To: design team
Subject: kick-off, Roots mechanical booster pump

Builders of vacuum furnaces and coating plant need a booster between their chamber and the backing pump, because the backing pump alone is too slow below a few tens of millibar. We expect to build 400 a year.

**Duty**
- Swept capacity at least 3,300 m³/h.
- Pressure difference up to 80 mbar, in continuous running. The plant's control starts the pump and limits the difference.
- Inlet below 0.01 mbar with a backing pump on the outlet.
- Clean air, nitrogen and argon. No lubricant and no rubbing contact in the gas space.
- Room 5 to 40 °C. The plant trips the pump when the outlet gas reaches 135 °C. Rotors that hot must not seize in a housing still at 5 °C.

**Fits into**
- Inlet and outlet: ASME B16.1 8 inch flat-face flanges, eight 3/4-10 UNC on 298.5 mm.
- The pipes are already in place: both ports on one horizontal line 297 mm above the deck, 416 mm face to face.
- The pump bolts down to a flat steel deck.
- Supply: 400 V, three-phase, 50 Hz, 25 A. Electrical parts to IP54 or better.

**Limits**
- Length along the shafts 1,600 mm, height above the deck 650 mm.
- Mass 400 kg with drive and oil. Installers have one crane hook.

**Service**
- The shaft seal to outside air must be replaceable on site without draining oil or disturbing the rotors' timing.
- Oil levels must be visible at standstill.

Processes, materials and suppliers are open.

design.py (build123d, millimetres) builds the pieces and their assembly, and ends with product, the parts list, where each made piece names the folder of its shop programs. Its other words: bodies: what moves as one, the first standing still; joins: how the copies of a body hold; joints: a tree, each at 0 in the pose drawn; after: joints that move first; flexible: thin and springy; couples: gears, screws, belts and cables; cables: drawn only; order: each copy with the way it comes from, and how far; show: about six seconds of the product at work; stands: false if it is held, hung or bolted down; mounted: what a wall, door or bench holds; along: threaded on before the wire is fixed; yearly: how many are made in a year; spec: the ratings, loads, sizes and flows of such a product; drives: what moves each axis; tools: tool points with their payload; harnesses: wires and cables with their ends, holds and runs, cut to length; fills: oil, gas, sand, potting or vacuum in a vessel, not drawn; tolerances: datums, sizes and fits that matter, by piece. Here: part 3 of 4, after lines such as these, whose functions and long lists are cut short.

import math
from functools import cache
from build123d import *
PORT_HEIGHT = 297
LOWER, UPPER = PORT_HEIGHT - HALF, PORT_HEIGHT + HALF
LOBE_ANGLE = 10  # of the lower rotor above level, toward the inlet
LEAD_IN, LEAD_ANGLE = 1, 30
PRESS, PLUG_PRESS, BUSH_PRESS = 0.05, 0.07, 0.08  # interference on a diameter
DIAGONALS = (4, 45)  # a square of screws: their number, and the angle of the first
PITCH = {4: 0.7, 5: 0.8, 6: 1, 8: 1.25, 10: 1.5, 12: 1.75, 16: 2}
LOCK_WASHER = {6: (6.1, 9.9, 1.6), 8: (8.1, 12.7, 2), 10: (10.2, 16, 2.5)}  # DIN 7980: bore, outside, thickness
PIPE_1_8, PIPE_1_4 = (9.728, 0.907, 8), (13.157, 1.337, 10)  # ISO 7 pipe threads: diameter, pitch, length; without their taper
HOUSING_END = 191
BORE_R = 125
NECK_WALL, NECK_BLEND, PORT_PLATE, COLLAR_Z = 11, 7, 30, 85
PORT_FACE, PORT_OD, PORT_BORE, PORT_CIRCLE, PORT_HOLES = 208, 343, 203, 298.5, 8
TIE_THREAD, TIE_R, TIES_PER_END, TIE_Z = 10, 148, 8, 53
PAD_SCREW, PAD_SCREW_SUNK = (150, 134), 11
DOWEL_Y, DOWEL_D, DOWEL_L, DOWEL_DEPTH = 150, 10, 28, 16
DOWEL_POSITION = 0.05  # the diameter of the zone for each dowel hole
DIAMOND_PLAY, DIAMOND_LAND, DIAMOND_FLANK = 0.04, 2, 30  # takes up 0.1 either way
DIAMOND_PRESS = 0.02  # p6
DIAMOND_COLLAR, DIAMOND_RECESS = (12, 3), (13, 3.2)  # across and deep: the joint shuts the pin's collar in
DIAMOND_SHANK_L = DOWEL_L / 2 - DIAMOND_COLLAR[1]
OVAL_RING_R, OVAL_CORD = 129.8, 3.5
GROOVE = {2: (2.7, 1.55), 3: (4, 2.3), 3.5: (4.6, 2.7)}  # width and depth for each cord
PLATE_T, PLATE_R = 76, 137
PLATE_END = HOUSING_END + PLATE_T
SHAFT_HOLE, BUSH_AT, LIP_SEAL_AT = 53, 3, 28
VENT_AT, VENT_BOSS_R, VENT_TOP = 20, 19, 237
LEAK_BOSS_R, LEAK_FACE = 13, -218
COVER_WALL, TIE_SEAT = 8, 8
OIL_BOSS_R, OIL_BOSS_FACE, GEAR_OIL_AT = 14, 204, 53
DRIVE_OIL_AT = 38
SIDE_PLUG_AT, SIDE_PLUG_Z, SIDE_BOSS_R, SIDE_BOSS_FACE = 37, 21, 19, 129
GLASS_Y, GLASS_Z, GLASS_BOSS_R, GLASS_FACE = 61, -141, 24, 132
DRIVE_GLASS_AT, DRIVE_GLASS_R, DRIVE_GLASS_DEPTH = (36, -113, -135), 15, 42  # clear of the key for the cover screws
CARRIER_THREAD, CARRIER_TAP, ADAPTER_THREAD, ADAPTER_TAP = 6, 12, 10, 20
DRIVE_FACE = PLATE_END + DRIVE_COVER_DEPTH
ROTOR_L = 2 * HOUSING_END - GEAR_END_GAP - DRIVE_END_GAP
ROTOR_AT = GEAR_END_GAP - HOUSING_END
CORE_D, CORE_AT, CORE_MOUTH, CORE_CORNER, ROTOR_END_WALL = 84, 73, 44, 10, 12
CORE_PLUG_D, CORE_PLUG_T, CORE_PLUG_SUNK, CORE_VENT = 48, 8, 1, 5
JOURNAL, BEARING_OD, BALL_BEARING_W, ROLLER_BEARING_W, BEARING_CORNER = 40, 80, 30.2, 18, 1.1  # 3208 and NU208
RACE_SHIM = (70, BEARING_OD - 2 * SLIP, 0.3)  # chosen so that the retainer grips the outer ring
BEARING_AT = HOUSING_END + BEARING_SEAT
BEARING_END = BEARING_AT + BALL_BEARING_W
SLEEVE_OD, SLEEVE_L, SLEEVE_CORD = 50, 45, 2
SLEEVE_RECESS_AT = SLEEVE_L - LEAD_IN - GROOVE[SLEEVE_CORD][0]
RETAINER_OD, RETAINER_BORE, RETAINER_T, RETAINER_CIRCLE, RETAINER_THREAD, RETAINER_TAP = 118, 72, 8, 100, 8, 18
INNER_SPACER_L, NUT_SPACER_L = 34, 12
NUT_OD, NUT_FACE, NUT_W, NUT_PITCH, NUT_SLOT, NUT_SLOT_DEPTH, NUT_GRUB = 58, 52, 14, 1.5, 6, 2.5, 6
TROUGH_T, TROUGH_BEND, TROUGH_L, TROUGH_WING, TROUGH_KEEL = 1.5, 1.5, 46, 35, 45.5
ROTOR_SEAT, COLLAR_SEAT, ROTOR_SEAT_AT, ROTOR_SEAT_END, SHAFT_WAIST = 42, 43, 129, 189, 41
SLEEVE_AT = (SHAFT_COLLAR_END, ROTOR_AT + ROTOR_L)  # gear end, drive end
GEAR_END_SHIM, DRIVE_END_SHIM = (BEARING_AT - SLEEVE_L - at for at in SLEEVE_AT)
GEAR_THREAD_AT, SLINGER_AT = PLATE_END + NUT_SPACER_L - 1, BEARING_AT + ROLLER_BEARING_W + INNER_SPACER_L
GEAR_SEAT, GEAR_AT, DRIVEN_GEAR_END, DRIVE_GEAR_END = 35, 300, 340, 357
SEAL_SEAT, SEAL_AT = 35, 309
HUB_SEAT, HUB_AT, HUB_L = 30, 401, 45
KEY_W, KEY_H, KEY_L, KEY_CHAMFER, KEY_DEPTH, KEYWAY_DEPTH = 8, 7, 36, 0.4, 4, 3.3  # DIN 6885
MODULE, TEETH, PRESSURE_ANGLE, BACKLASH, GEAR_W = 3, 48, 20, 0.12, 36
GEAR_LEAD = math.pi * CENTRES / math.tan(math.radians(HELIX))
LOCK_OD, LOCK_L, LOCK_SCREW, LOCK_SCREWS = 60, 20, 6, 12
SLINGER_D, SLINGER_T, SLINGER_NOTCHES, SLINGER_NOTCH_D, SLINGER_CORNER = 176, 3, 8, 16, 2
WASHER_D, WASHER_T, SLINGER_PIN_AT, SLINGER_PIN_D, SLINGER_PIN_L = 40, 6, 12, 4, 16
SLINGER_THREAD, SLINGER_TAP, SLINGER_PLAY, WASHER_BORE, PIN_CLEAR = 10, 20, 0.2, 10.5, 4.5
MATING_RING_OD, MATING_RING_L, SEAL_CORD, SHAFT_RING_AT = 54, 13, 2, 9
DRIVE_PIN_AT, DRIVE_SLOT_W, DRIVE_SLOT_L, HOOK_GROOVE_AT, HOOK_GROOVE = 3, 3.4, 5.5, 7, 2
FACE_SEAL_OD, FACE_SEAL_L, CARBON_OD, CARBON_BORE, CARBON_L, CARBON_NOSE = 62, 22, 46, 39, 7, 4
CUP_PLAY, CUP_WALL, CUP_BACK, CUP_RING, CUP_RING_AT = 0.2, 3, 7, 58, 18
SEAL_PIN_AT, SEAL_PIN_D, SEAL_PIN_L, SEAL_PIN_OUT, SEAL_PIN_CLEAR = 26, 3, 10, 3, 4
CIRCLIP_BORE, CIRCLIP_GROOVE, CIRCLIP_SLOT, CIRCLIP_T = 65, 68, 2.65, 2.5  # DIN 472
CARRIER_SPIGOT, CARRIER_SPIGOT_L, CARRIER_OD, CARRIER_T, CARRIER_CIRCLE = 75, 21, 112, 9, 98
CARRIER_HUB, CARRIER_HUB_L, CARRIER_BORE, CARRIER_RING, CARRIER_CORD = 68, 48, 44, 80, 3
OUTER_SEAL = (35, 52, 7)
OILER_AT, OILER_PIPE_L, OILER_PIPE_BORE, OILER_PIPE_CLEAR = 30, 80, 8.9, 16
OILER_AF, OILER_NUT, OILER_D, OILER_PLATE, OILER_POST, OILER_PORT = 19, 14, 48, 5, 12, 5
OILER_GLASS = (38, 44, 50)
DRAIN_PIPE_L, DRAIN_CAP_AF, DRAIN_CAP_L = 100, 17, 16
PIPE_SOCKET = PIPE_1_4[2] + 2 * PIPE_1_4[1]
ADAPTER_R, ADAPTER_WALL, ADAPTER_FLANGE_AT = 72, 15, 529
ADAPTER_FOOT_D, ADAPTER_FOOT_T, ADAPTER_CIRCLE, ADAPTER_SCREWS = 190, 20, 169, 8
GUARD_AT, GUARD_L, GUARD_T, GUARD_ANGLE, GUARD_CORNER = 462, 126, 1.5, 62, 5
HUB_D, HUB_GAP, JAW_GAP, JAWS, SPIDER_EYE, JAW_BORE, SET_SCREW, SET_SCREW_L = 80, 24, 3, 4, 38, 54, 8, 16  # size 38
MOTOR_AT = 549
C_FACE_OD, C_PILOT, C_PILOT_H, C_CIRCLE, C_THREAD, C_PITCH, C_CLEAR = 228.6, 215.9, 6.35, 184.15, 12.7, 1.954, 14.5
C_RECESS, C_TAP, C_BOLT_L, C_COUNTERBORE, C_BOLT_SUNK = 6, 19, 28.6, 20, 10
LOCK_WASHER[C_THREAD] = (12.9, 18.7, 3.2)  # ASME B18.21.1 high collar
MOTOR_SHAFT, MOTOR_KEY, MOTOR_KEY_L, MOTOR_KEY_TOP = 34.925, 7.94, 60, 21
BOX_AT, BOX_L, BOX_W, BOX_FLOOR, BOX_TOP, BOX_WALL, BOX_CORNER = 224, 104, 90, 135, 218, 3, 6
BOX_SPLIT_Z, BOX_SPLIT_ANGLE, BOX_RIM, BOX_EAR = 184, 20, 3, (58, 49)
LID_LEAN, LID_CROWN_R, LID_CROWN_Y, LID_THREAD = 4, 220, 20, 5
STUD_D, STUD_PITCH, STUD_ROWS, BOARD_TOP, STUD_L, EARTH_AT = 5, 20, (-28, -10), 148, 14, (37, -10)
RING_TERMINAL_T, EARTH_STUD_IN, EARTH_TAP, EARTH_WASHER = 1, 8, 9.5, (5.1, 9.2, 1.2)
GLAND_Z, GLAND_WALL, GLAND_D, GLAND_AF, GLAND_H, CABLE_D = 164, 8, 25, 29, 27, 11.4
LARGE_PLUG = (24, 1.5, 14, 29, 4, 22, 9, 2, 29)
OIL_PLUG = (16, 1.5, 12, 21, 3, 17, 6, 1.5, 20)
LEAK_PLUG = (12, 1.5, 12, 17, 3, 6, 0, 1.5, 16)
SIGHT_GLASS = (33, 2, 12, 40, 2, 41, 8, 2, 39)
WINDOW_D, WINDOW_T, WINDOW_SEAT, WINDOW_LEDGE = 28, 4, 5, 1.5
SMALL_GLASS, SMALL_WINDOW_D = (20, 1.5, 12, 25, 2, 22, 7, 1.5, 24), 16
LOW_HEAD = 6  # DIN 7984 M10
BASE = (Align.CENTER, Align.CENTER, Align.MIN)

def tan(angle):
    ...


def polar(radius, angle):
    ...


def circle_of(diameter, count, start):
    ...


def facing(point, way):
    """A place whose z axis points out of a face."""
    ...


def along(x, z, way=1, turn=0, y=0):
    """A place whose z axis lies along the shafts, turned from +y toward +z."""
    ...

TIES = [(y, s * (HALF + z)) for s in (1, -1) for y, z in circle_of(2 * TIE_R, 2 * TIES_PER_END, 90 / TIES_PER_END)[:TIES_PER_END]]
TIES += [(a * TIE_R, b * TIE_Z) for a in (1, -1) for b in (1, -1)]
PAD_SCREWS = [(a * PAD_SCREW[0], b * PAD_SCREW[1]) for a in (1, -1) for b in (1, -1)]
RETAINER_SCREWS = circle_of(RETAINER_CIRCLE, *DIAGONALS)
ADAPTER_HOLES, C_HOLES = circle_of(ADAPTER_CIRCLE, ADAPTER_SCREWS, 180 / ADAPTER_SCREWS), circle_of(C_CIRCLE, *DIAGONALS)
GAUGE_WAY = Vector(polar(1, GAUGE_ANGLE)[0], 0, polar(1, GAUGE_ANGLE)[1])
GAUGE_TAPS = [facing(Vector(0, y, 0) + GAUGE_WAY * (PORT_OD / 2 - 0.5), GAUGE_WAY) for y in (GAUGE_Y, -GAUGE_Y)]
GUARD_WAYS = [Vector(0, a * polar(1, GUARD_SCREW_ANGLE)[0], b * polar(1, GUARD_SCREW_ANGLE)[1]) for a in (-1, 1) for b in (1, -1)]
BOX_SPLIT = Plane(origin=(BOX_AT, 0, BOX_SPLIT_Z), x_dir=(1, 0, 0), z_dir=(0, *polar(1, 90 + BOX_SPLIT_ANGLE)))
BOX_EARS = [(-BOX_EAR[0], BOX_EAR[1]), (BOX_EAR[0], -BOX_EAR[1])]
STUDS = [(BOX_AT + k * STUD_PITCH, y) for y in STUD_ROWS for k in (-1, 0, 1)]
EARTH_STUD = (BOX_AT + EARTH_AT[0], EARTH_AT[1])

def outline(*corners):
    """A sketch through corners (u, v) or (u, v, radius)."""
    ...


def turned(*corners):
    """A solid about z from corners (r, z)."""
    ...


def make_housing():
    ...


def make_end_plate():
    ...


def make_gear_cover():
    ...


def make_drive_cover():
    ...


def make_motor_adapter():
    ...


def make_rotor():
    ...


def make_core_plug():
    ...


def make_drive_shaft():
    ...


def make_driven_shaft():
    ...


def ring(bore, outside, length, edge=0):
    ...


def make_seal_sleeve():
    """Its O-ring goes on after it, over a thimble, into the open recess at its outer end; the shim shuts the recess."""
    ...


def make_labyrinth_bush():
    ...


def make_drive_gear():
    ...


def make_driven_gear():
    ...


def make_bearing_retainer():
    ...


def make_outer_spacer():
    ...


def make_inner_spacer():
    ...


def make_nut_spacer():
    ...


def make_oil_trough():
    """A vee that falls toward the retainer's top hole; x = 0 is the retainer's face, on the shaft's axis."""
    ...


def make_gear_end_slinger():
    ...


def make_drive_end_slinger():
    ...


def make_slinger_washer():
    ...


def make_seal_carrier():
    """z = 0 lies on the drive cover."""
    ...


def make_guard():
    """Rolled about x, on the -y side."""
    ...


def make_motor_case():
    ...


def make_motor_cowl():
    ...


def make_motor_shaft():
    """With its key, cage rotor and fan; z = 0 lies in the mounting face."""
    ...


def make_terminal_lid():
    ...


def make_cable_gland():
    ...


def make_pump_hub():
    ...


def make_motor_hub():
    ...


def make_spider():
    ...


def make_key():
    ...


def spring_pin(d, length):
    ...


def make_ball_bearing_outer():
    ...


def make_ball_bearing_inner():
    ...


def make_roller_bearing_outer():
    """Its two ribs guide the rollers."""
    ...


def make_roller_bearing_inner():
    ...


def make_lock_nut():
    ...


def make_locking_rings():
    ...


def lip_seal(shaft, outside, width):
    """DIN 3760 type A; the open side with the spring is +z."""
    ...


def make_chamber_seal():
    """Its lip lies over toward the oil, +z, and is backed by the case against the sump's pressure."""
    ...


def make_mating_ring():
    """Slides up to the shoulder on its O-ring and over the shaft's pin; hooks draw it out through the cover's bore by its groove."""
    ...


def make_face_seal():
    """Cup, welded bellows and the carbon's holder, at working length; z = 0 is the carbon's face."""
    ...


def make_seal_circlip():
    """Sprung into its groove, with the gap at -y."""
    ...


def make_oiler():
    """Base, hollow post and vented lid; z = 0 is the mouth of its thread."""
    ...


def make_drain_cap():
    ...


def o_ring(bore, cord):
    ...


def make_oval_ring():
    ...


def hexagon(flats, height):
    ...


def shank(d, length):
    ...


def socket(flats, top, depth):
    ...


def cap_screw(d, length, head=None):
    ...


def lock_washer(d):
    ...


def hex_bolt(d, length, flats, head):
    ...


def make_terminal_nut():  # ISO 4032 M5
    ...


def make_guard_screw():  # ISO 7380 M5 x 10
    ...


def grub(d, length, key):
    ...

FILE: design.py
@cache
def make_dowel():
    with BuildPart() as dowel:
        Cylinder(DOWEL_D / 2, DOWEL_L, align=BASE)
        chamfer(dowel.edges().filter_by(GeomType.CIRCLE), LEAD_IN)
    return dowel.part


@cache
def make_diamond_pin():
    seat, collar, head, middle = (DOWEL_D + DIAMOND_PRESS) / 2, DIAMOND_COLLAR[0] / 2, (DOWEL_D - DIAMOND_PLAY) / 2, DOWEL_L / 2
    land = math.sqrt(head**2 - (DIAMOND_LAND / 2) ** 2)
    ridge, beyond = (DIAMOND_LAND / 2 + (land - y) * tan(DIAMOND_FLANK) for y in (0, seat))
    with BuildPart() as pin:
        add(turned((0, 0), (seat - LEAD_IN, 0), (seat, LEAD_IN), (seat, DIAMOND_SHANK_L), (collar, DIAMOND_SHANK_L), (collar, middle),
                   (head, middle), (head, DOWEL_L - LEAD_IN), (head - LEAD_IN, DOWEL_L), (0, DOWEL_L)))
        # four flats leave two lands on the head
        with BuildSketch(Plane.XY.offset(middle)):
            with PolarLocations(0, 2):
                add(outline((ridge, 0), (beyond, seat), (DOWEL_D, seat), (DOWEL_D, -seat), (beyond, -seat)))
        extrude(amount=middle, mode=Mode.SUBTRACT)
    return pin.part


@cache
def screw_plug(size):
    d, _, length, collar, collar_h, flats, head, *_ = size
    with BuildPart() as plug:
        Cylinder(collar / 2, collar_h, align=BASE)
        add(shank(d, length))
        if head:
            add(Pos(0, 0, collar_h) * hexagon(flats, head))
        else:
            add(socket(flats, collar_h, flats + 1), mode=Mode.SUBTRACT)
    return plug.part


def plug_ring(size):
    return ring(size[0] + 0.2, size[8], size[7])


@cache
def sight_glass(size, window):
    with BuildPart() as body:
        add(screw_plug(size))
        with Locations((0, 0, size[4] + size[6])):
            CounterBoreHole(window / 2 - WINDOW_LEDGE, window / 2, WINDOW_SEAT)
    return body.part


@cache
def sight_window(d):
    with BuildPart() as window:
        Cylinder(d / 2, WINDOW_T, align=BASE)
    return window.part


# Places

MIDDLE = Pos(0, 0, PORT_HEIGHT)
GEAR_PLATE, DRIVE_PLATE = Location((-HOUSING_END, 0, PORT_HEIGHT), (0, 0, 180)), Pos(HOUSING_END, 0, PORT_HEIGHT)
GEAR_COVER, DRIVE_COVER = GEAR_PLATE * Pos(PLATE_T, 0, 0), DRIVE_PLATE * Pos(PLATE_T, 0, 0)
MOTOR = Pos(MOTOR_AT, 0, LOWER)
LARGE_PLUGS = [plate * Pos(VENT_AT, 0, VENT_TOP) for plate in (GEAR_PLATE, DRIVE_PLATE)] + [GEAR_COVER * facing((SIDE_PLUG_AT, SIDE_BOSS_FACE, SIDE_PLUG_Z), (0, 1, 0))]
LEAK_PLUGS = [plate * facing((VENT_AT, 0, LEAK_FACE), (0, 0, -1)) for plate in (GEAR_PLATE, DRIVE_PLATE)]
FILLERS, DRAINS = ([cover * facing((at, 0, way * OIL_BOSS_FACE), (0, 0, way)) for cover, at in ((GEAR_COVER, GEAR_OIL_AT), (DRIVE_COVER, DRIVE_OIL_AT))] for way in (1, -1))
GEAR_GLASS, DRIVE_GLASS = GEAR_COVER * along(GLASS_FACE, GLASS_Z, y=GLASS_Y), DRIVE_COVER * facing(DRIVE_GLASS_AT, (0, -1, 0))
MOTOR_HUB_END = HUB_AT + 2 * HUB_L + HUB_GAP
MOTOR_TURN = 180 / JAWS  # the motor's jaws lie between the pump's
FACE_SEAL = along(SEAL_AT + MATING_RING_L, LOWER)
OILER_PIPE = Pos(DRIVE_FACE + OILER_AT, 0, LOWER + CARRIER_HUB / 2 - PIPE_1_4[2])
OILER = OILER_PIPE * Pos(0, 0, OILER_PIPE_L - PIPE_1_4[2])
DRAIN_PIPE = facing((DRIVE_FACE + OILER_AT, 0, LOWER - CARRIER_HUB / 2 + PIPE_1_4[2]), (0, 0, -1))
GLAND_AT = (MOTOR_AT + BOX_AT, BOX_W / 2 - BOX_WALL + GLAND_WALL, LOWER + GLAND_Z)
TERMINALS = [(MOTOR_AT + x, y, LOWER + BOARD_TOP) for x, y in STUDS + [EARTH_STUD]]
ENDS = (-1, 1)  # gear end, drive end
RETAINER_SEATS = [along(end * (PLATE_END + RETAINER_T + TROUGH_T * (end > 0 and level + z > UPPER)), level + z, end, y=y) for end in ENDS for level in (LOWER, UPPER) for y, z in RETAINER_SCREWS]
CARRIER_SEATS = [along(DRIVE_FACE + CARRIER_T, LOWER + z, y=y) for y, z in circle_of(CARRIER_CIRCLE, *DIAGONALS)]
MOTOR_SEATS = [along(ADAPTER_FLANGE_AT + C_BOLT_SUNK, LOWER + z, -1, y=y) for y, z in C_HOLES]
ADAPTER_SEATS = [along(DRIVE_FACE + ADAPTER_FOOT_T, LOWER + z, y=y) for y, z in ADAPTER_HOLES]


def lower(x, way=1, turn=0):
    return along(x, LOWER, way, turn - LOBE_ANGLE)


def upper(x, way=1, turn=0):
    return along(x, UPPER, way, turn + 90 + LOBE_ANGLE)


def sunk(cord):
    """How far an O-ring's middle lies under the face that holds its groove."""
    return GROOVE[cord][1] - cord / 2


def on_ring(place, size):
    return place * Pos(0, 0, size[7])


def in_glass(place, size):
    return on_ring(place, size) * Pos(0, 0, size[4] + size[6] - WINDOW_SEAT)


def on_washer(place, d):
    return place * Pos(0, 0, LOCK_WASHER[d][2])


SHAFTS = (lower, upper)
SLINGER_SEAT = lower(-DRIVE_GEAR_END - SLINGER_T - WASHER_T, -1)

if __name__ == "__main__":
    assembly = Compound(children=[
        MIDDLE * make_housing(),  # Housing-1
        GEAR_PLATE * make_end_plate(),  # End plate-1
        DRIVE_PLATE * make_end_plate(),  # End plate-2
        GEAR_COVER * make_gear_cover(),  # Gear cover-1
        DRIVE_COVER * make_drive_cover(),  # Drive cover-1
        *[MIDDLE * Pos(end * x, 0, 0) * make_oval_ring() for x in (HOUSING_END - sunk(OVAL_CORD), PLATE_END + sunk(OVAL_CORD)) for end in ENDS],  # Joint O-ring
        *[along(end * (x - DOWEL_L / 2), PORT_HEIGHT, end, y=-end * DOWEL_Y) * make_dowel() for x in (HOUSING_END, PLATE_END) for end in ENDS],  # Dowel
        *[along(end * (x - DIAMOND_RECESS[1] - DIAMOND_SHANK_L), PORT_HEIGHT, end, y=end * DOWEL_Y) * make_diamond_pin() for x in (HOUSING_END, PLATE_END) for end in ENDS],  # Diamond pin
        *[along(end * (PLATE_END - PAD_SCREW_SUNK), PORT_HEIGHT + z, end, y=y) * cap_screw(TIE_THREAD, 80) for end in ENDS for y, z in PAD_SCREWS],  # Plate screw
        *[along(end * (PLATE_END + TIE_SEAT), PORT_HEIGHT + z, end, y=y) * cap_screw(TIE_THREAD, 100, LOW_HEAD) for end in ENDS for y, z in TIES],  # Cover screw
        *[MIDDLE * place * grub(PIPE_1_8[0], PIPE_1_8[2], 5) for place in GAUGE_TAPS],  # Gauge plug
        *[on_ring(place, LARGE_PLUG) * screw_plug(LARGE_PLUG) for place in LARGE_PLUGS],  # Large plug
        *[place * plug_ring(LARGE_PLUG) for place in LARGE_PLUGS],  # Large plug ring
        *[on_ring(place, LEAK_PLUG) * screw_plug(LEAK_PLUG) for place in LEAK_PLUGS],  # Leak plug
        *[place * plug_ring(LEAK_PLUG) for place in LEAK_PLUGS],  # Leak plug ring
        *[on_ring(place, OIL_PLUG) * screw_plug(OIL_PLUG) for place in FILLERS],  # Filler plug
        *[on_ring(place, OIL_PLUG) * screw_plug(OIL_PLUG) for place in DRAINS],  # Drain plug
        *[place * plug_ring(OIL_PLUG) for place in FILLERS + DRAINS],  # Oil plug ring
        on_ring(GEAR_GLASS, SIGHT_GLASS) * sight_glass(SIGHT_GLASS, WINDOW_D),  # Sight glass-1
        in_glass(GEAR_GLASS, SIGHT_GLASS) * sight_window(WINDOW_D),  # Sight window-1
        GEAR_GLASS * plug_ring(SIGHT_GLASS),  # Sight glass ring-1
        on_ring(DRIVE_GLASS, SMALL_GLASS) * sight_glass(SMALL_GLASS, SMALL_WINDOW_D),  # Small sight glass-1
        in_glass(DRIVE_GLASS, SMALL_GLASS) * sight_window(SMALL_WINDOW_D),  # Small sight window-1
        DRIVE_GLASS * plug_ring(SMALL_GLASS),  # Small sight glass ring-1
        *[shaft(ROTOR_AT) * make_rotor() for shaft in SHAFTS],  # Rotor
        *[shaft(x, way) * Pos(side * CORE_AT, 0, CORE_PLUG_SUNK) * make_core_plug() for shaft in SHAFTS for x, way in ((ROTOR_AT, 1), (ROTOR_AT + ROTOR_L, -1)) for side in (1, -1)],  # Core plug
        lower(0) * make_drive_shaft(),  # Drive shaft-1
        upper(0) * make_driven_shaft(),  # Driven shaft-1
        *[shaft(end * x, end) * make_seal_sleeve() for end, x in zip(ENDS, SLEEVE_AT) for shaft in SHAFTS],  # Seal sleeve
        *[shaft(end * (x + SLEEVE_RECESS_AT + GROOVE[SLEEVE_CORD][0] / 2)) * o_ring(JOURNAL - 1, SLEEVE_CORD) for end, x in zip(ENDS, SLEEVE_AT) for shaft in SHAFTS],  # Sleeve O-ring
        *[shaft(-BEARING_AT) * ring(JOURNAL + 0.1, SLEEVE_OD, GEAR_END_SHIM) for shaft in SHAFTS],  # Gear end shim
        *[shaft(BEARING_AT, -1) * ring(JOURNAL + 0.1, SLEEVE_OD, DRIVE_END_SHIM) for shaft in SHAFTS],  # Drive end shim
        *[along(end * (HOUSING_END + BUSH_AT), z, end) * make_labyrinth_bush() for end in ENDS for z in (LOWER, UPPER)],  # Labyrinth bush
        *[along(end * (HOUSING_END + LIP_SEAL_AT), z, end) * make_chamber_seal() for end in ENDS for z in (LOWER, UPPER)],  # Lip seal
        *[along(-BEARING_AT, z, -1) * make_ball_bearing_outer() for z in (LOWER, UPPER)],  # Ball bearing outer ring
        *[shaft(-BEARING_AT, -1) * make_ball_bearing_inner() for shaft in SHAFTS],  # Ball bearing inner ring
        *[along(BEARING_AT, z) * make_roller_bearing_outer() for z in (LOWER, UPPER)],  # Roller bearing outer ring
        *[shaft(BEARING_AT) * make_roller_bearing_inner() for shaft in SHAFTS],  # Roller bearing inner ring
        *[along(BEARING_AT + ROLLER_BEARING_W, z) * make_outer_spacer() for z in (LOWER, UPPER)],  # Outer spacer
        *[shaft(BEARING_AT + ROLLER_BEARING_W) * make_inner_spacer() for shaft in SHAFTS],  # Inner spacer
        *[shaft(-BEARING_END, -1) * make_nut_spacer() for shaft in SHAFTS],  # Nut spacer
        *[along(end * BEARING_END, z, end) * ring(*RACE_SHIM) for end in ENDS for z in (LOWER, UPPER)],  # Bearing shim
        *[along(end * PLATE_END, z, end) * make_bearing_retainer() for end in ENDS for z in (LOWER, UPPER)],  # Bearing retainer
        Pos(PLATE_END + RETAINER_T, 0, UPPER) * make_oil_trough(),  # Oil trough-1
        *[seat * lock_washer(RETAINER_THREAD) for seat in RETAINER_SEATS],  # Retainer lock washer
        *[on_washer(seat, RETAINER_THREAD) * cap_screw(RETAINER_THREAD, 25) for seat in RETAINER_SEATS],  # Retainer screw
        *[place * make_lock_nut() for place in (lower(-BEARING_END - NUT_SPACER_L, -1), upper(-BEARING_END - NUT_SPACER_L, -1), lower(SLINGER_AT + SLINGER_T), upper(SLINGER_AT))],  # Lock nut
        lower(-GEAR_AT, -1) * make_drive_gear(),  # Drive gear-1
        upper(-GEAR_AT, -1, 180 / TEETH) * make_driven_gear(),  # Driven gear-1
        *[shaft(LOCK_L - GEAR_AT - GEAR_W, -1) * make_locking_rings() for shaft in SHAFTS],  # Locking assembly
        lower(-DRIVE_GEAR_END, -1) * make_gear_end_slinger(),  # Gear end slinger-1
        lower(-DRIVE_GEAR_END - SLINGER_T, -1) * make_slinger_washer(),  # Slinger washer-1
        SLINGER_SEAT * lock_washer(SLINGER_THREAD),  # Lock washer-1
        on_washer(SLINGER_SEAT, SLINGER_THREAD) * cap_screw(SLINGER_THREAD, 25),  # Slinger screw-1
        lower(SLINGER_PIN_L / 2 - DRIVE_GEAR_END) * Pos(SLINGER_PIN_AT, 0) * spring_pin(SLINGER_PIN_D, SLINGER_PIN_L),  # Slinger pin-1
        lower(SLINGER_AT) * make_drive_end_slinger(),  # Drive end slinger-1
        lower(SEAL_AT) * make_mating_ring(),  # Face seal ring-1
        FACE_SEAL * make_face_seal(),  # Face seal cartridge-1
        FACE_SEAL * ring(CARBON_BORE, CARBON_OD, CARBON_L),  # Face seal carbon-1
        FACE_SEAL * Pos(0, 0, CARBON_NOSE - CIRCLIP_T) * make_seal_circlip(),  # Seal circlip-1
        FACE_SEAL * Pos(SEAL_PIN_AT, 0, FACE_SEAL_L - SEAL_PIN_OUT + SEAL_PIN_L) * spring_pin(SEAL_PIN_D, SEAL_PIN_L),  # Seal pin-1
        lower(SEAL_AT + SHAFT_RING_AT) * o_ring(SEAL_SEAT - 1, SEAL_CORD),  # Shaft O-ring-1
        FACE_SEAL * Pos(0, 0, CUP_RING_AT) * o_ring(CUP_RING, SEAL_CORD),  # Cartridge O-ring-1
        lower(SEAL_AT + DRIVE_PIN_AT) * along(SEAL_SEAT / 2 + SEAL_PIN_OUT, 0) * spring_pin(SEAL_PIN_D, SEAL_PIN_L),  # Seal pin-2
        along(DRIVE_FACE, LOWER) * make_seal_carrier(),  # Seal carrier-1
        along(DRIVE_FACE + sunk(CARRIER_CORD), LOWER) * o_ring(CARRIER_RING, CARRIER_CORD),  # Carrier O-ring-1
        along(DRIVE_FACE + CARRIER_HUB_L - LEAD_IN, LOWER, -1) * lip_seal(*OUTER_SEAL),  # Outer lip seal-1
        *[seat * lock_washer(CARRIER_THREAD) for seat in CARRIER_SEATS],  # Carrier lock washer
        *[on_washer(seat, CARRIER_THREAD) * cap_screw(CARRIER_THREAD, 20) for seat in CARRIER_SEATS],  # Carrier screw
        OILER_PIPE * ring(OILER_PIPE_BORE, PIPE_1_4[0], OILER_PIPE_L, LEAD_IN / 2),  # Oiler pipe-1
        OILER * make_oiler(),  # Oiler-1
        OILER * Pos(0, 0, OILER_NUT + OILER_PLATE) * ring(*OILER_GLASS),  # Oiler glass-1
        DRAIN_PIPE * ring(OILER_PIPE_BORE, PIPE_1_4[0], DRAIN_PIPE_L, LEAD_IN / 2),  # Drain pipe-1
        DRAIN_PIPE * Pos(0, 0, DRAIN_PIPE_L - PIPE_1_4[2]) * make_drain_cap(),  # Drain cap-1
        lower(HUB_AT + HUB_L / 2) * Location((HUB_SEAT / 2 - KEY_DEPTH, 0, 0), (0, 90, 0)) * make_key(),  # Key-1
        lower(HUB_AT) * make_pump_hub(),  # Pump hub-1
        lower(HUB_AT + HUB_L + JAW_GAP) * make_spider(),  # Coupling spider-1
        lower(MOTOR_HUB_END, -1, MOTOR_TURN) * make_motor_hub(),  # Motor hub-1
        lower(HUB_AT + HUB_L / 2) * along(HUB_SEAT / 2 - KEY_DEPTH + KEY_H + SET_SCREW_L, 0) * grub(SET_SCREW, SET_SCREW_L, 4),  # Set screw-1
        lower(MOTOR_HUB_END - HUB_L / 2, -1, MOTOR_TURN) * along(MOTOR_KEY_TOP + SET_SCREW_L, 0) * grub(SET_SCREW, SET_SCREW_L, 4),  # Set screw-2
        Pos(DRIVE_FACE, 0, LOWER) * make_motor_adapter(),  # Motor adapter-1
        *[seat * lock_washer(ADAPTER_THREAD) for seat in ADAPTER_SEATS],  # Lock washer
        *[on_washer(seat, ADAPTER_THREAD) * cap_screw(ADAPTER_THREAD, 40) for seat in ADAPTER_SEATS],  # Adapter screw
        *[Location((GUARD_AT, 0, LOWER), (turn, 0, 0)) * make_guard() for turn in (0, 180)],  # Guard
        *[facing(Vector(GUARD_AT, 0, LOWER) + way * (ADAPTER_R + GUARD_T), way) * make_guard_screw() for way in GUARD_WAYS],  # Guard screw
        *[seat * lock_washer(C_THREAD) for seat in MOTOR_SEATS],  # Motor lock washer
        *[on_washer(seat, C_THREAD) * cap_screw(C_THREAD, C_BOLT_L) for seat in MOTOR_SEATS],  # Motor bolt
        MOTOR * make_motor_case(),  # Motor case-1
        MOTOR * make_motor_cowl(),  # Motor cowl-1
        lower(MOTOR_AT, 1, MOTOR_TURN) * make_motor_shaft(),  # Motor shaft-1
        MOTOR * make_terminal_lid(),  # Terminal lid-1
        *[MOTOR * BOX_SPLIT.location * Pos(x, y, BOX_RIM) * hex_bolt(LID_THREAD, 10, 8, 3.5) for x, y in BOX_EARS],  # Lid screw
        Pos(TERMINALS[-1]) * Pos(0, 0, STUD_L) * shank(STUD_D, STUD_L + EARTH_STUD_IN),  # Earth stud-1
        Pos(TERMINALS[-1]) * Pos(0, 0, RING_TERMINAL_T) * ring(*EARTH_WASHER),  # Earth lock washer-1
        *[Pos(x, y, z + RING_TERMINAL_T * (n > 2) + EARTH_WASHER[2] * (n > 5)) * make_terminal_nut() for n, (x, y, z) in enumerate(TERMINALS)],  # Terminal nut
        facing(GLAND_AT, (0, 1, 0)) * make_cable_gland(),  # Cable gland-1
    ])


def named(piece, *numbers):
    return [f"{piece}-{n}" for n in numbers]


def span(piece, first, last):
    return named(piece, *range(first, last + 1))


def put(copies, way, travel, **more):
    return {"put": [copies] if isinstance(copies, str) else copies, "from": list(way), "travel": travel, **more}


def sideways(piece, places, back, first=1):
    """Screws between the adapter's flanges come in from the side."""
    return [{"put": [f"{piece}-{n}"], "path": [[back, 0, 0], [0, 4 * y, 4 * z]]} for n, (y, z) in enumerate(places, first)]


def thread(male, d, pitch, start, end):
    return {"male": male, "d": d, "pitch": pitch, "from": list(start), "to": list(end)}


def made(name, material, finish, **more):
    return {name: {"folder": name.lower().replace(" ", "_"), "material": material, "finish": finish, **more}}


def bought(name, material, finish, grams, *threads):
    return {"bought": name, "material": material, "finish": finish, "grams": grams, **({"threads": list(threads)} if threads else {})}


def plug_thread(size):
    return thread(True, size[0], size[1], (0, 0, 0), (0, 0, -size[2]))

def dowelled(face, *depths):
    """A casting's datums are its joint face and its dowel holes, which are finished in one set-up."""
    holes = [[x, y, DOWEL_D / 2] for x in depths for y in (-DOWEL_Y, DOWEL_Y)]
    return {"datums": [[face, -DOWEL_Y - DOWEL_D, 0], *holes[:2]], "features": [{"at": at, "size": "H7", "position": DOWEL_POSITION} for at in holes]}


def shrink_seats(size, over, middle):
    """The two seats of a rotor or its shaft. H6 on js5 grips by 0.028 to 0.056: the timing holds when hot, and the waist doesn't yield."""
    at = (ROTOR_SEAT_AT + ROTOR_SEAT_END) / 2
    return {"features": [{"at": [(d + over) / 2, 0, middle + end * at], "size": size} for end, d in zip(ENDS, (COLLAR_SEAT, ROTOR_SEAT))]}


def rotor_steps(n, shaft):
    """The rotor is heated to 300 C; the shaft slides in up to its collar and is gripped as it cools."""
    return [{"put": [f"Rotor-{n}"]}, put(shaft, LEFT, 650), put(span("Core plug", 4 * n - 3, 4 * n - 2), LEFT, 20), put(span("Core plug", 4 * n - 1, 4 * n), RIGHT, 20),
            *[put(f"{piece}-{k}", way, 270) for k, way in ((n, LEFT), (n + 2, RIGHT)) for piece in ("Seal sleeve", "Sleeve O-ring")]]


def plate_steps(n, way):
    return [{"put": [f"End plate-{n}"]}, put(named("Labyrinth bush", 2 * n - 1, 2 * n), way, 90), put(named("Lip seal", 2 * n - 1, 2 * n), way, 60),
            put([f"{pin}-{n + 2}" for pin in PINS], way, 30)]


LEFT, RIGHT, FRONT, REAR, ABOVE, BELOW = (-1, 0, 0), (1, 0, 0), (0, -1, 0), (0, 1, 0), (0, 0, 1), (0, 0, -1)
PAINT = "#505052 paint"
PINS = ("Dowel", "Diamond pin")
MOTOR_UNIT = "three-phase induction motor NEMA 215TC, 11 kW, 2930 rpm, 400 V, 20 A, IP55"
COUPLING_UNIT = "jaw coupling 38, 80 x 114, bores 30 and 34.925, 325 N m"
# the inner rings sit tight and run warmer than the end plates, which takes up more than the normal clearance
BALL_UNIT = "double-row angular contact ball bearing 3208, 40 x 80 x 30.2, 48 kN, clearance C3"
ROLLER_UNIT = "cylindrical roller bearing NU208, 40 x 80 x 18, 62 kN, clearance C3"
SEAL_UNIT = "mechanical face seal 35 x 62, carbon on a lapped, pin-driven steel ring, welded bellows set 3 short of its free length, 70 N"
OILER_UNIT = "gravity oiler 50 ml, brass and glass, vented filler cap, Rp1/4"
GLASS_UNIT = "oil sight glass M33x2, fused window 28, vacuum tight"
SMALL_GLASS_UNIT = "oil sight glass M20x1.5, fused window 16, vacuum tight"
CORES = (("L1", "U1", "brown", 20), ("L2", "V1", "black", 20), ("L3", "W1", "grey", 20), ("PE", "earth", "green-yellow", 0))
INLET, OUTLET = ([0, side * (PORT_FACE - PORT_PLATE / 2), PORT_HEIGHT] for side in (-1, 1))
POCKET = [0, 0, LOWER - 0.9 * BORE_R]
FILLING, EMPTYING = ({"drive rotor": LOBE_ANGLE + side * 45} for side in (-1, 1))
STEEL, SHEET, IRON, DUCTILE, FKM = "mild steel S235", "steel DC01", "cast iron", "ductile iron", "rubber FKM"
C45, SHAFT_STEEL, GEAR_STEEL, BEARING_STEEL = "steel C45", "alloy steel 42CrMo4", "nitriding steel 31CrMoV9", "bearing steel 100Cr6"

product = {
    "name": "Roots mechanical booster pump",
    "yearly": 400,
    "pieces": {
        **made("Housing", IRON, PAINT, inside=IRON),
        **made("End plate", IRON, PAINT, inside=IRON),
        **made("Gear cover", IRON, PAINT, inside=IRON),
        **made("Drive cover", IRON, PAINT, inside=IRON),
        **made("Motor adapter", IRON, PAINT),
        **made("Guard", SHEET, "#f07d12 paint"),
        **made("Rotor", DUCTILE, IRON),
        **made("Core plug", C45, "steel"),
        **made("Drive shaft", SHAFT_STEEL, "ground steel"),
        **made("Driven shaft", SHAFT_STEEL, "ground steel"),
        **made("Seal sleeve", C45, "ground steel"),
        **made("Labyrinth bush", IRON, IRON),  # grows with its plate, and so stays tight
        **made("Drive gear", GEAR_STEEL, "phosphated steel"),
        **made("Driven gear", GEAR_STEEL, "phosphated steel"),
        **made("Bearing retainer", C45, "steel"),
        **made("Outer spacer", C45, "steel"),
        **made("Inner spacer", C45, "steel"),
        **made("Nut spacer", C45, "steel"),
        **made("Oil trough", SHEET, "steel"),
        **made("Gear end slinger", SHEET, "steel"),
        **made("Drive end slinger", SHEET, "steel"),
        **made("Slinger washer", C45, "steel"),
        **made("Seal carrier", IRON, PAINT, inside=IRON),
        "Motor case": bought(MOTOR_UNIT, IRON, PAINT, 57000,
                             *[thread(False, C_THREAD, C_PITCH, (0, y, z), (C_TAP, y, z)) for y, z in C_HOLES],
                             *[thread(False, LID_THREAD, PITCH[LID_THREAD], BOX_SPLIT.from_local_coords((x, y, 0)), BOX_SPLIT.from_local_coords((x, y, -2 * BOX_RIM))) for x, y in BOX_EARS],
                             *[thread(True, STUD_D, PITCH[STUD_D], (x, y, BOARD_TOP), (x, y, BOARD_TOP + STUD_L)) for x, y in STUDS],
                             thread(False, STUD_D, PITCH[STUD_D], (*EARTH_STUD, BOARD_TOP), (*EARTH_STUD, BOARD_TOP - EARTH_TAP)),
                             thread(False, GLAND_D, 1.5, (BOX_AT, GLAND_AT[1], GLAND_Z), (BOX_AT, GLAND_AT[1] - GLAND_WALL, GLAND_Z))),
        "Motor cowl": bought(MOTOR_UNIT, STEEL, PAINT, 1600),
        "Motor shaft": bought(MOTOR_UNIT, C45, "steel", 18000),
        "Terminal lid": bought("terminal box lid with gasket, supplied with the motor", IRON, PAINT, 450),
        "Cable gland": bought("brass cable gland M25 x 1.5, cable 10 to 17 mm, IP68", "brass", "nickel-plated", 73, thread(True, GLAND_D, 1.5, (0, 0, 0), (0, 0, -GLAND_WALL))),
        "Pump hub": bought(COUPLING_UNIT, "steel", "steel", 1600, thread(False, SET_SCREW, PITCH[SET_SCREW], (HUB_D / 2, 0, HUB_L / 2), (HUB_SEAT / 2 + KEYWAY_DEPTH, 0, HUB_L / 2))),
        "Motor hub": bought(COUPLING_UNIT, "steel", "steel", 1550, thread(False, SET_SCREW, PITCH[SET_SCREW], (HUB_D / 2, 0, HUB_L / 2), (MOTOR_KEY_TOP + 0.3, 0, HUB_L / 2))),
        "Coupling spider": bought(COUPLING_UNIT, "polyurethane rubber", "red", 58),
        "Key": bought("parallel key DIN6885 A 8 x 7 x 36, steel C45", C45, "bright steel", 15),
        "Ball bearing outer ring": bought(BALL_UNIT, BEARING_STEEL, "ground steel", 260),
        "Ball bearing inner ring": bought(BALL_UNIT, BEARING_STEEL, "ground steel", 330),
        "Roller bearing outer ring": bought(ROLLER_UNIT, BEARING_STEEL, "ground steel", 155),
        "Roller bearing inner ring": bought(ROLLER_UNIT, BEARING_STEEL, "ground steel", 215),
        "Lock nut": bought("precision lock nut M40 x 1.5, 58 x 14, radial screws", SHAFT_STEEL, "blackened steel", 143, thread(False, JOURNAL, NUT_PITCH, (0, 0, 0), (0, 0, NUT_W))),
        "Locking assembly": bought("keyless cone locking rings 35 x 60 x 20, 700 N m", "steel", "steel", 266),
        "Gear end shim": bought("shim ring 40 x 50 x 0.3, steel, DIN 988", "steel", "bright steel", 1.7),
        "Drive end shim": bought("shim ring 40 x 50 x 1.3, steel, DIN 988", "steel", "bright steel", 7.2),
        "Bearing shim": bought("bearing shim ring 70 x 80 x 0.3, steel", "steel", "bright steel", 2.7),
        # the sumps are shut off from the gas space: these seals bear their air, 1.25 bar when hot, at 7.7 m/s
        "Lip seal": bought("pressure and vacuum shaft seal 50 x 72 x 8, PTFE lip in an FKM-covered case, 5 bar, 25 m/s", FKM, "black rubber", 40),
        "Outer lip seal": bought("rotary shaft seal 35 x 52 x 7, type A, FKM", FKM, "black rubber", 20),
        "Face seal ring": bought(SEAL_UNIT, "stainless steel 440C", "ground steel", 105),
        "Face seal cartridge": bought(SEAL_UNIT, "stainless steel 304", "steel", 150),
        "Face seal carbon": bought(SEAL_UNIT, "graphite", "black", 6),
        "Seal circlip": {**bought("bore circlip DIN 472 65 x 2.5, groove 68 x 2.65", "spring steel", "blackened spring steel", 16), "flexible": True},
        "Seal pin": bought("slotted spring pin ISO 8752 3 x 10, heavy duty, 6.32 kN", "spring steel", "oiled spring steel", 0.3),
        "Oiler": bought(OILER_UNIT, "brass", "brass", 210, thread(False, *PIPE_1_4[:2], (0, 0, 0), (0, 0, PIPE_SOCKET))),
        "Oiler glass": bought(OILER_UNIT, "glass", "clear", 45),
        "Oiler pipe": bought("pipe nipple EN 10241, R1/4 x 80", STEEL, "blackened steel", 46,
                             *[thread(True, *PIPE_1_4[:2], (0, 0, z), (0, 0, z + PIPE_1_4[2])) for z in (0, OILER_PIPE_L - PIPE_1_4[2])]),
        "Drain pipe": bought("pipe nipple EN 10241, R1/4 x 100", STEEL, "blackened steel", 57,
                             *[thread(True, *PIPE_1_4[:2], (0, 0, z), (0, 0, z + PIPE_1_4[2])) for z in (0, DRAIN_PIPE_L - PIPE_1_4[2])]),
        "Drain cap": bought("hexagon pipe cap Rp1/4, brass, hexagon 17", "brass", "brass", 19, thread(False, *PIPE_1_4[:2], (0, 0, 0), (0, 0, PIPE_SOCKET))),
        "Joint O-ring": bought("O-ring 353 x 3.5, FKM", FKM, "black rubber", 20),
        "Sleeve O-ring": {"bought": "ORING 39x2", "material": FKM},
        "Shaft O-ring": {"bought": "ORING 34x2", "material": FKM},
        "Cartridge O-ring": {"bought": "ORING 58x2", "material": FKM},
        "Carrier O-ring": {"bought": "ORING 80x3", "material": FKM},
        "Sight glass": bought(GLASS_UNIT, STEEL, PAINT, 105, plug_thread(SIGHT_GLASS)),
        "Sight window": bought(GLASS_UNIT, "glass", "clear", 6),
        "Small sight glass": bought(SMALL_GLASS_UNIT, STEEL, PAINT, 35, plug_thread(SMALL_GLASS)),
        "Small sight window": bought(SMALL_GLASS_UNIT, "glass", "clear", 2),
        "Large plug": bought("screw plug DIN910 M24x1.5, steel, hexagon head 22", STEEL, PAINT, 96, plug_thread(LARGE_PLUG)),
        "Filler plug": bought("screw plug DIN910 M16x1.5, steel, hexagon head 17", STEEL, PAINT, 37, plug_thread(OIL_PLUG)),
        "Drain plug": bought("magnetic screw plug DIN910 M16x1.5, steel, hexagon head 17", STEEL, PAINT, 38, plug_thread(OIL_PLUG)),
        "Leak plug": bought("screw plug DIN908 M12x1.5, steel, hexagon socket 6", STEEL, PAINT, 13, plug_thread(LEAK_PLUG)),
        "Gauge plug": bought("taper screw plug DIN906 R1/8, steel, hexagon socket 5", STEEL, "blackened steel", 3.6, plug_thread(PIPE_1_8)),
        # plugs, copper rings and outside screws come bare and are painted with the assembled pump
        "Sight glass ring": bought("flat sealing ring DIN 7603 33 x 39 x 2, copper, for M33", "copper, annealed", PAINT, 6),
        "Small sight glass ring": bought("flat sealing ring DIN 7603 20 x 24 x 1.5, copper, for M20", "copper, annealed", PAINT, 1.8),
        "Large plug ring": bought("flat sealing ring DIN 7603 24 x 29 x 2, copper, for M24", "copper, annealed", PAINT, 3.6),
        "Oil plug ring": bought("flat sealing ring DIN 7603 16 x 20 x 1.5, copper, for M16", "copper, annealed", PAINT, 1.4),
        "Leak plug ring": bought("flat sealing ring DIN 7603 12 x 16 x 1.5, copper, for M12", "copper, annealed", PAINT, 1.1),
        "Cover screw": bought("low-head socket screw DIN 7984 M10x100, 8.8", "bolt steel 23MnB4", PAINT, 68, thread(True, TIE_THREAD, PITCH[TIE_THREAD], (0, 0, -74), (0, 0, -100))),
        "Motor bolt": bought("socket head cap screw ASME B18.3, 1/2-13 UNC x 1-1/8", SHAFT_STEEL, PAINT, 49, thread(True, C_THREAD, C_PITCH, (0, 0, 0), (0, 0, -C_BOLT_L))),
        "Retainer lock washer": bought("spring lock washer M8, DIN 7980, square section, 8.1 x 12.7 x 2", "spring steel", "blackened steel", 1.1),
        "Lock washer": bought("spring lock washer M10, DIN 7980, square section, 10.2 x 16 x 2.5", "spring steel", "blackened steel", 2.3),
        "Carrier lock washer": bought("spring lock washer M6, DIN 7980, square section, 6.1 x 9.9 x 1.6", "spring steel", "blackened steel", 0.6),
        "Motor lock washer": bought("high-collar spring lock washer 1/2, ASME B18.21.1, 12.9 x 18.7 x 3.2", "spring steel", "blackened steel", 3.5),
        "Slinger pin": bought("slotted spring pin ISO 8752 4 x 16, heavy duty, 11.24 kN", "spring steel", "oiled spring steel", 1),
        "Dowel": {"bought": "ISO2338 10x28"},
        "Diamond pin": bought("diamond locating pin 10 x 28, hardened and ground, shank 10 p6 x 11, collar 12 x 3, head 9.96 with lands of 2", BEARING_STEEL, "ground steel", 15),
        "Plate screw": {"bought": "ISO4762 M10x80"},
        "Adapter screw": {"bought": "ISO4762 M10x40", "finish": PAINT},
        "Slinger screw": {"bought": "ISO4762 M10x25", "finish": "blackened steel"},
        "Retainer screw": {"bought": "ISO4762 M8x25", "finish": "blackened steel"},
        "Carrier screw": {"bought": "ISO4762 M6x20"},
        "Guard screw": {"bought": "ISO7380 M5x10"},
        "Lid screw": {"bought": "ISO4017 M5x10", "finish": PAINT},
        "Earth stud": {"bought": "ROD M5x22", "finish": "brass"},
        "Earth lock washer": bought("spring lock washer M5, DIN 127 B, 5.1 x 9.2 x 1.2", "spring steel", "zinc steel", 0.4),
        "Terminal nut": {"bought": "ISO4032 M5", "finish": "brass"},
        "Set screw": {"bought": "ISO4026 M8x16"},
    },
    "bodies": {
        "frame": ["Housing-1"],
        "drive rotor": ["Rotor-1", "Drive shaft-1", "Drive gear-1", *span("Core plug", 1, 4), *[c for p in ("Seal sleeve", "Sleeve O-ring", "Lock nut") for c in named(p, 1, 3)],
                        "Gear end shim-1", "Drive end shim-1", "Ball bearing inner ring-1", "Roller bearing inner ring-1", "Inner spacer-1", "Nut spacer-1", "Locking assembly-1",
                        "Gear end slinger-1", "Slinger washer-1", "Lock washer-1", "Slinger screw-1", "Slinger pin-1", "Drive end slinger-1", "Face seal ring-1", "Shaft O-ring-1", "Seal pin-2",
                        "Key-1", "Pump hub-1", "Coupling spider-1", "Motor hub-1", "Set screw-1", "Set screw-2", "Motor shaft-1"],
        "driven rotor": ["Rotor-2", "Driven shaft-1", "Driven gear-1", *span("Core plug", 5, 8), *[c for p in ("Seal sleeve", "Sleeve O-ring", "Lock nut") for c in named(p, 2, 4)],
                         "Gear end shim-2", "Drive end shim-2", "Ball bearing inner ring-2", "Roller bearing inner ring-2", "Inner spacer-2", "Nut spacer-2", "Locking assembly-2"],
    },
    "joins": [
        # the seat's wall is also staked over each plug's chamfer, below the rotor's face, which is not drawn
        *[[f"Core plug-{n}", f"Rotor-{(n + 3) // 4}", "press"] for n in range(1, 9)],
        # lip seals, dowels and spring pins are drawn at their seats' sizes, without the oversize that grips
        *[[f"{piece}-{n}", f"End plate-{(n + 1) // 2}", "press"] for piece in ("Labyrinth bush", "Lip seal") for n in range(1, 5)],
        *[[f"{pin}-{n}", seat, "press"] for pin in PINS for n, seat in enumerate(("Housing-1", "Housing-1", "End plate-1", "End plate-2"), 1)],
        # rotors and inner rings go on hot and shrink tight
        *[[f"{piece}-{n}", shaft, "press"] for n, shaft in ((1, "Drive shaft-1"), (2, "Driven shaft-1")) for piece in ("Rotor", "Ball bearing inner ring", "Roller bearing inner ring")],
        # a locking assembly grips shaft and gear by screwed cones, and lets go when the lobes are timed anew
        *[[f"Locking assembly-{n}", f"{which} {piece}-1", "press"] for n, which in ((1, "Drive"), (2, "Driven")) for piece in ("shaft", "gear")],
        ["Slinger pin-1", "Drive shaft-1", "press"], ["Seal pin-1", "Seal carrier-1", "press"], ["Seal pin-2", "Drive shaft-1", "press"],
        ["Seal circlip-1", "Seal carrier-1", "snap"], ["Outer lip seal-1", "Seal carrier-1", "press"],
    ],
    "tolerances": {"Housing": dowelled(HOUSING_END, HOUSING_END - DOWEL_D / 2, DOWEL_D / 2 - HOUSING_END),
                   **{piece: dowelled(0, DOWEL_D / 2) for piece in ("End plate", "Gear cover", "Drive cover")},
                   "Rotor": shrink_seats("H6", 0, -ROTOR_AT),
                   **{piece: shrink_seats("js5", PRESS, 0) for piece in ("Drive shaft", "Driven shaft")}},
    "joints": [
        {"name": "drive rotor", "type": "hinge", "on": "frame", "moves": "drive rotor", "at": [0, 0, LOWER], "axis": [1, 0, 0]},
        {"name": "driven rotor", "type": "hinge", "on": "frame", "moves": "driven rotor", "at": [0, 0, UPPER], "axis": [1, 0, 0]},
    ],
    "couples": [{"follows": "driven rotor", "drive": "drive rotor", "ratio": -1, "between": ["Driven gear-1", "Drive gear-1"]}],
    "drives": [{"joint": "drive rotor", "by": ["Motor case-1", "Motor shaft-1"], "rated": 36, "peak": 90, "speed": 2930 * 6, "brake": False}],
    "tools": [{"on": "Housing-1", "at": [0, -PORT_FACE, PORT_HEIGHT], "payload_kg": 40}],
    "stands": False,  # bolted down through its four feet
    "mounted": ["End plate-1", "End plate-2"],
    "fills": [{"in": "Gear cover-1", "of": "mineral oil", "litres": 1}, {"in": "Drive cover-1", "of": "mineral oil", "litres": 0.8},
              {"in": "Oiler glass-1", "of": "mineral oil", "litres": 0.04}],
    # One supply: 3 x 400 V, 50 Hz, 20 A and earth from the plant's starter (25 A motor fuses, contactor, overload relay,
    # and in the contactor's circuit a pressure switch that closes under 50 mbar at the inlet tap and a thermostat that
    # opens at 135 C at the outlet tap), by a 4 x 4 mm2 cable through the gland to U1, V1 and W1, linked in delta, and the earth stud.
    "harnesses": [{
        "name": "Motor supply", "after": "Cable gland-1",
        "ends": {"starter": {"by": "open", "at": Vector(GLAND_AT) + (0, GLAND_H + 14, 0), "out": FRONT},
                 "jacket": {"by": "strip", "at": Vector(GLAND_AT) - (0, GLAND_WALL + 4, 0), "along": FRONT},
                 **{stud: {"on": "Earth stud-1" if stud == "earth" else "Motor case-1", "by": "ring M5", "at": at, "out": REAR, "row": ABOVE} for (_, stud, _, _), at in zip(CORES, TERMINALS[3:])}},
        "holds": {"gland": {"by": "Cable gland-1", "at": Vector(GLAND_AT) + (0, GLAND_H / 2, 0), "along": FRONT}},
        "runs": [["starter", 27.5, "gland", 25.5, "jacket"], *[["jacket", length, stud] for (_, stud, _, _), length in zip(CORES, (47, 41, 47, 60))]],
        "cables": [{"kind": "4x4 cable", "d": CABLE_D, "from": "starter", "to": "jacket", "cores": [[net, str(n), str(n), colour, amps] for n, (net, _, colour, amps) in enumerate(CORES, 1)]}],
        "wires": [[net, f"jacket.{n}", f"{stud}.1", f"4 mm2 {colour}", amps] for n, (net, stud, colour, amps) in enumerate(CORES, 1)],
    }],
    "order": [
        {"group": "lower rotor", "steps": rotor_steps(1, "Drive shaft-1")},
        {"group": "upper rotor", "steps": rotor_steps(2, "Driven shaft-1")},
        {"group": "gear-end plate", "steps": plate_steps(1, LEFT)},
        {"group": "drive-end plate", "steps": plate_steps(2, RIGHT)},
        {"group": "gear cover", "steps": [{"put": ["Gear cover-1"]}, put("Joint O-ring-3", RIGHT, 10)]},
        {"group": "drive cover", "steps": [{"put": ["Drive cover-1"]}, put("Joint O-ring-4", LEFT, 10)]},
        {"group": "mating ring", "steps": [{"put": ["Face seal ring-1"]}, put("Shaft O-ring-1", RIGHT, 10)]},
        {"group": "cartridge", "steps": [{"put": ["Face seal cartridge-1", "Face seal carbon-1"]}, put("Cartridge O-ring-1", RIGHT, 15)]},
        {"group": "seal carrier", "steps": [{"put": ["Seal carrier-1"]}, put("Seal pin-1", LEFT, 40), put("@cartridge", LEFT, 40), put("Seal circlip-1", LEFT, 20),
                                            put("Outer lip seal-1", RIGHT, 20), put("Carrier O-ring-1", LEFT, 30)]},
        {"group": "motor", "steps": [{"put": ["Motor case-1", "Motor shaft-1", "Motor cowl-1"]}, put("Motor hub-1", LEFT, 80),
                                     put("Set screw-2", (0, *polar(1, MOTOR_TURN - LOBE_ANGLE)), 30), put("Coupling spider-1", LEFT, 30)]},
        # pumping chamber
        {"put": ["Housing-1"]},
        put(["Joint O-ring-1", "Dowel-1", "Diamond pin-1"], LEFT, 30), put(["Joint O-ring-2", "Dowel-2", "Diamond pin-2"], RIGHT, 30),
        put(named("Gauge plug", 1, 2), GAUGE_WAY, 20),
        put("@gear-end plate", LEFT, 40), put(span("Plate screw", 1, 4), LEFT, 100),
        put("@lower rotor", RIGHT, 570), put("@upper rotor", RIGHT, 570),
        put("@drive-end plate", RIGHT, 280), put(span("Plate screw", 5, 8), RIGHT, 100),
        # bearings; the gear-end shims set the end gaps, and are chosen beforehand: with the rotor pushed against the plate,
        # a depth micrometer reads from the bearing's shoulder to the sleeve
        put(named("Gear end shim", 1, 2), LEFT, 130), put(named("Drive end shim", 1, 2), RIGHT, 230),
        *[put([f"Ball bearing outer ring-{n}", f"Ball bearing inner ring-{n}"], LEFT, 130) for n in (1, 2)],
        *[put([f"Roller bearing outer ring-{n}", f"Roller bearing inner ring-{n}"], RIGHT, 230) for n in (1, 2)],
        put(named("Outer spacer", 1, 2) + named("Inner spacer", 1, 2), RIGHT, 210),
        put(named("Bearing shim", 1, 2), LEFT, 100), put(named("Bearing shim", 3, 4), RIGHT, 200),
        put(named("Bearing retainer", 1, 2), LEFT, 100), put(span("Retainer lock washer", 1, 8), LEFT, 20), put(span("Retainer screw", 1, 8), LEFT, 40),
        put(named("Bearing retainer", 3, 4), RIGHT, 200), put("Oil trough-1", RIGHT, 60), put(span("Retainer lock washer", 9, 16), RIGHT, 20), put(span("Retainer screw", 9, 16), RIGHT, 40),
        put("Drive end slinger-1", RIGHT, 180), put(named("Nut spacer", 1, 2), LEFT, 100), put(named("Lock nut", 1, 2), LEFT, 100), put(named("Lock nut", 3, 4), RIGHT, 180),
        # gears; the lobes are timed with feelers through the ports before the locking rings are tightened
        put("Drive gear-1", LEFT, 70), put("Driven gear-1", LEFT, 70, lead=-GEAR_LEAD, at=[-GEAR_AT, 0, UPPER]), put(named("Locking assembly", 1, 2), LEFT, 60),
        put("Slinger pin-1", LEFT, 20), put("Gear end slinger-1", LEFT, 20), put("Slinger washer-1", LEFT, 20), put("Lock washer-1", LEFT, 20), put("Slinger screw-1", LEFT, 40),
        # covers and shaft seal; the cover screws take 15 N m, and like the plate and guard screws a locking compound
        put("@gear cover", LEFT, 130), put(span("Cover screw", 1, len(TIES)), LEFT, 120),
        put("Seal pin-2", (0, *polar(1, -LOBE_ANGLE)), 20),
        put("@drive cover", RIGHT, 200), put(span("Cover screw", len(TIES) + 1, 2 * len(TIES)), RIGHT, 120),
        put("@mating ring", RIGHT, 150),
        put("@seal carrier", RIGHT, 140), put(span("Carrier lock washer", 1, 4), RIGHT, 20), put(span("Carrier screw", 1, 4), RIGHT, 30),
        # plugs and glasses
        put(named("Large plug ring", 1, 2) + named("Oil plug ring", 1, 2), ABOVE, 50), put(named("Large plug", 1, 2) + named("Filler plug", 1, 2), ABOVE, 60),
        put(named("Leak plug ring", 1, 2) + named("Oil plug ring", 3, 4), BELOW, 40), put(named("Leak plug", 1, 2) + named("Drain plug", 1, 2), BELOW, 50),
        put("Large plug ring-3", FRONT, 50), put("Large plug-3", FRONT, 60),
        *[step for which, way in (("Sight", LEFT), ("Small sight", FRONT)) for step in (put(f"{which} glass ring-1", way, 60), put([f"{which} glass-1", f"{which} window-1"], way, 70))],
        # drive
        put("Key-1", (0, *polar(1, -LOBE_ANGLE)), 20), put("Pump hub-1", RIGHT, 60), put("Set screw-1", (0, *polar(1, -LOBE_ANGLE)), 30),
        put("Motor adapter-1", RIGHT, 150), *sideways("Lock washer", ADAPTER_HOLES, 10, first=2), *sideways("Adapter screw", ADAPTER_HOLES, 50),
        put("Oiler pipe-1", ABOVE, 80), put(["Oiler-1", "Oiler glass-1"], ABOVE, 40), put("Drain pipe-1", BELOW, 80), put("Drain cap-1", BELOW, 30),
        put("@motor", RIGHT, 130), *sideways("Motor lock washer", C_HOLES, -15), *sideways("Motor bolt", C_HOLES, -40),
        *[{"put": [f"Guard-{n}"], "path": [[-15, 0, 0], [0, side * 250, 0]]} for n, side in ((1, -1), (2, 1))], *[put(f"Guard screw-{n}", way, 20) for n, way in enumerate(GUARD_WAYS, 1)],
        put("Earth stud-1", ABOVE, 70), put("Cable gland-1", REAR, 20), put("Earth lock washer-1", ABOVE, 70), put(span("Terminal nut", 1, len(TERMINALS)), ABOVE, 70),
        put("Terminal lid-1", BOX_SPLIT.z_dir, 40), put(named("Lid screw", 1, 2), BOX_SPLIT.z_dir, 20),
    ],
    "show": [{"move": {"drive rotor": 180}, "seconds": 1.5}, {"move": {"drive rotor": 1440}, "seconds": 4.5, "steady": True}],
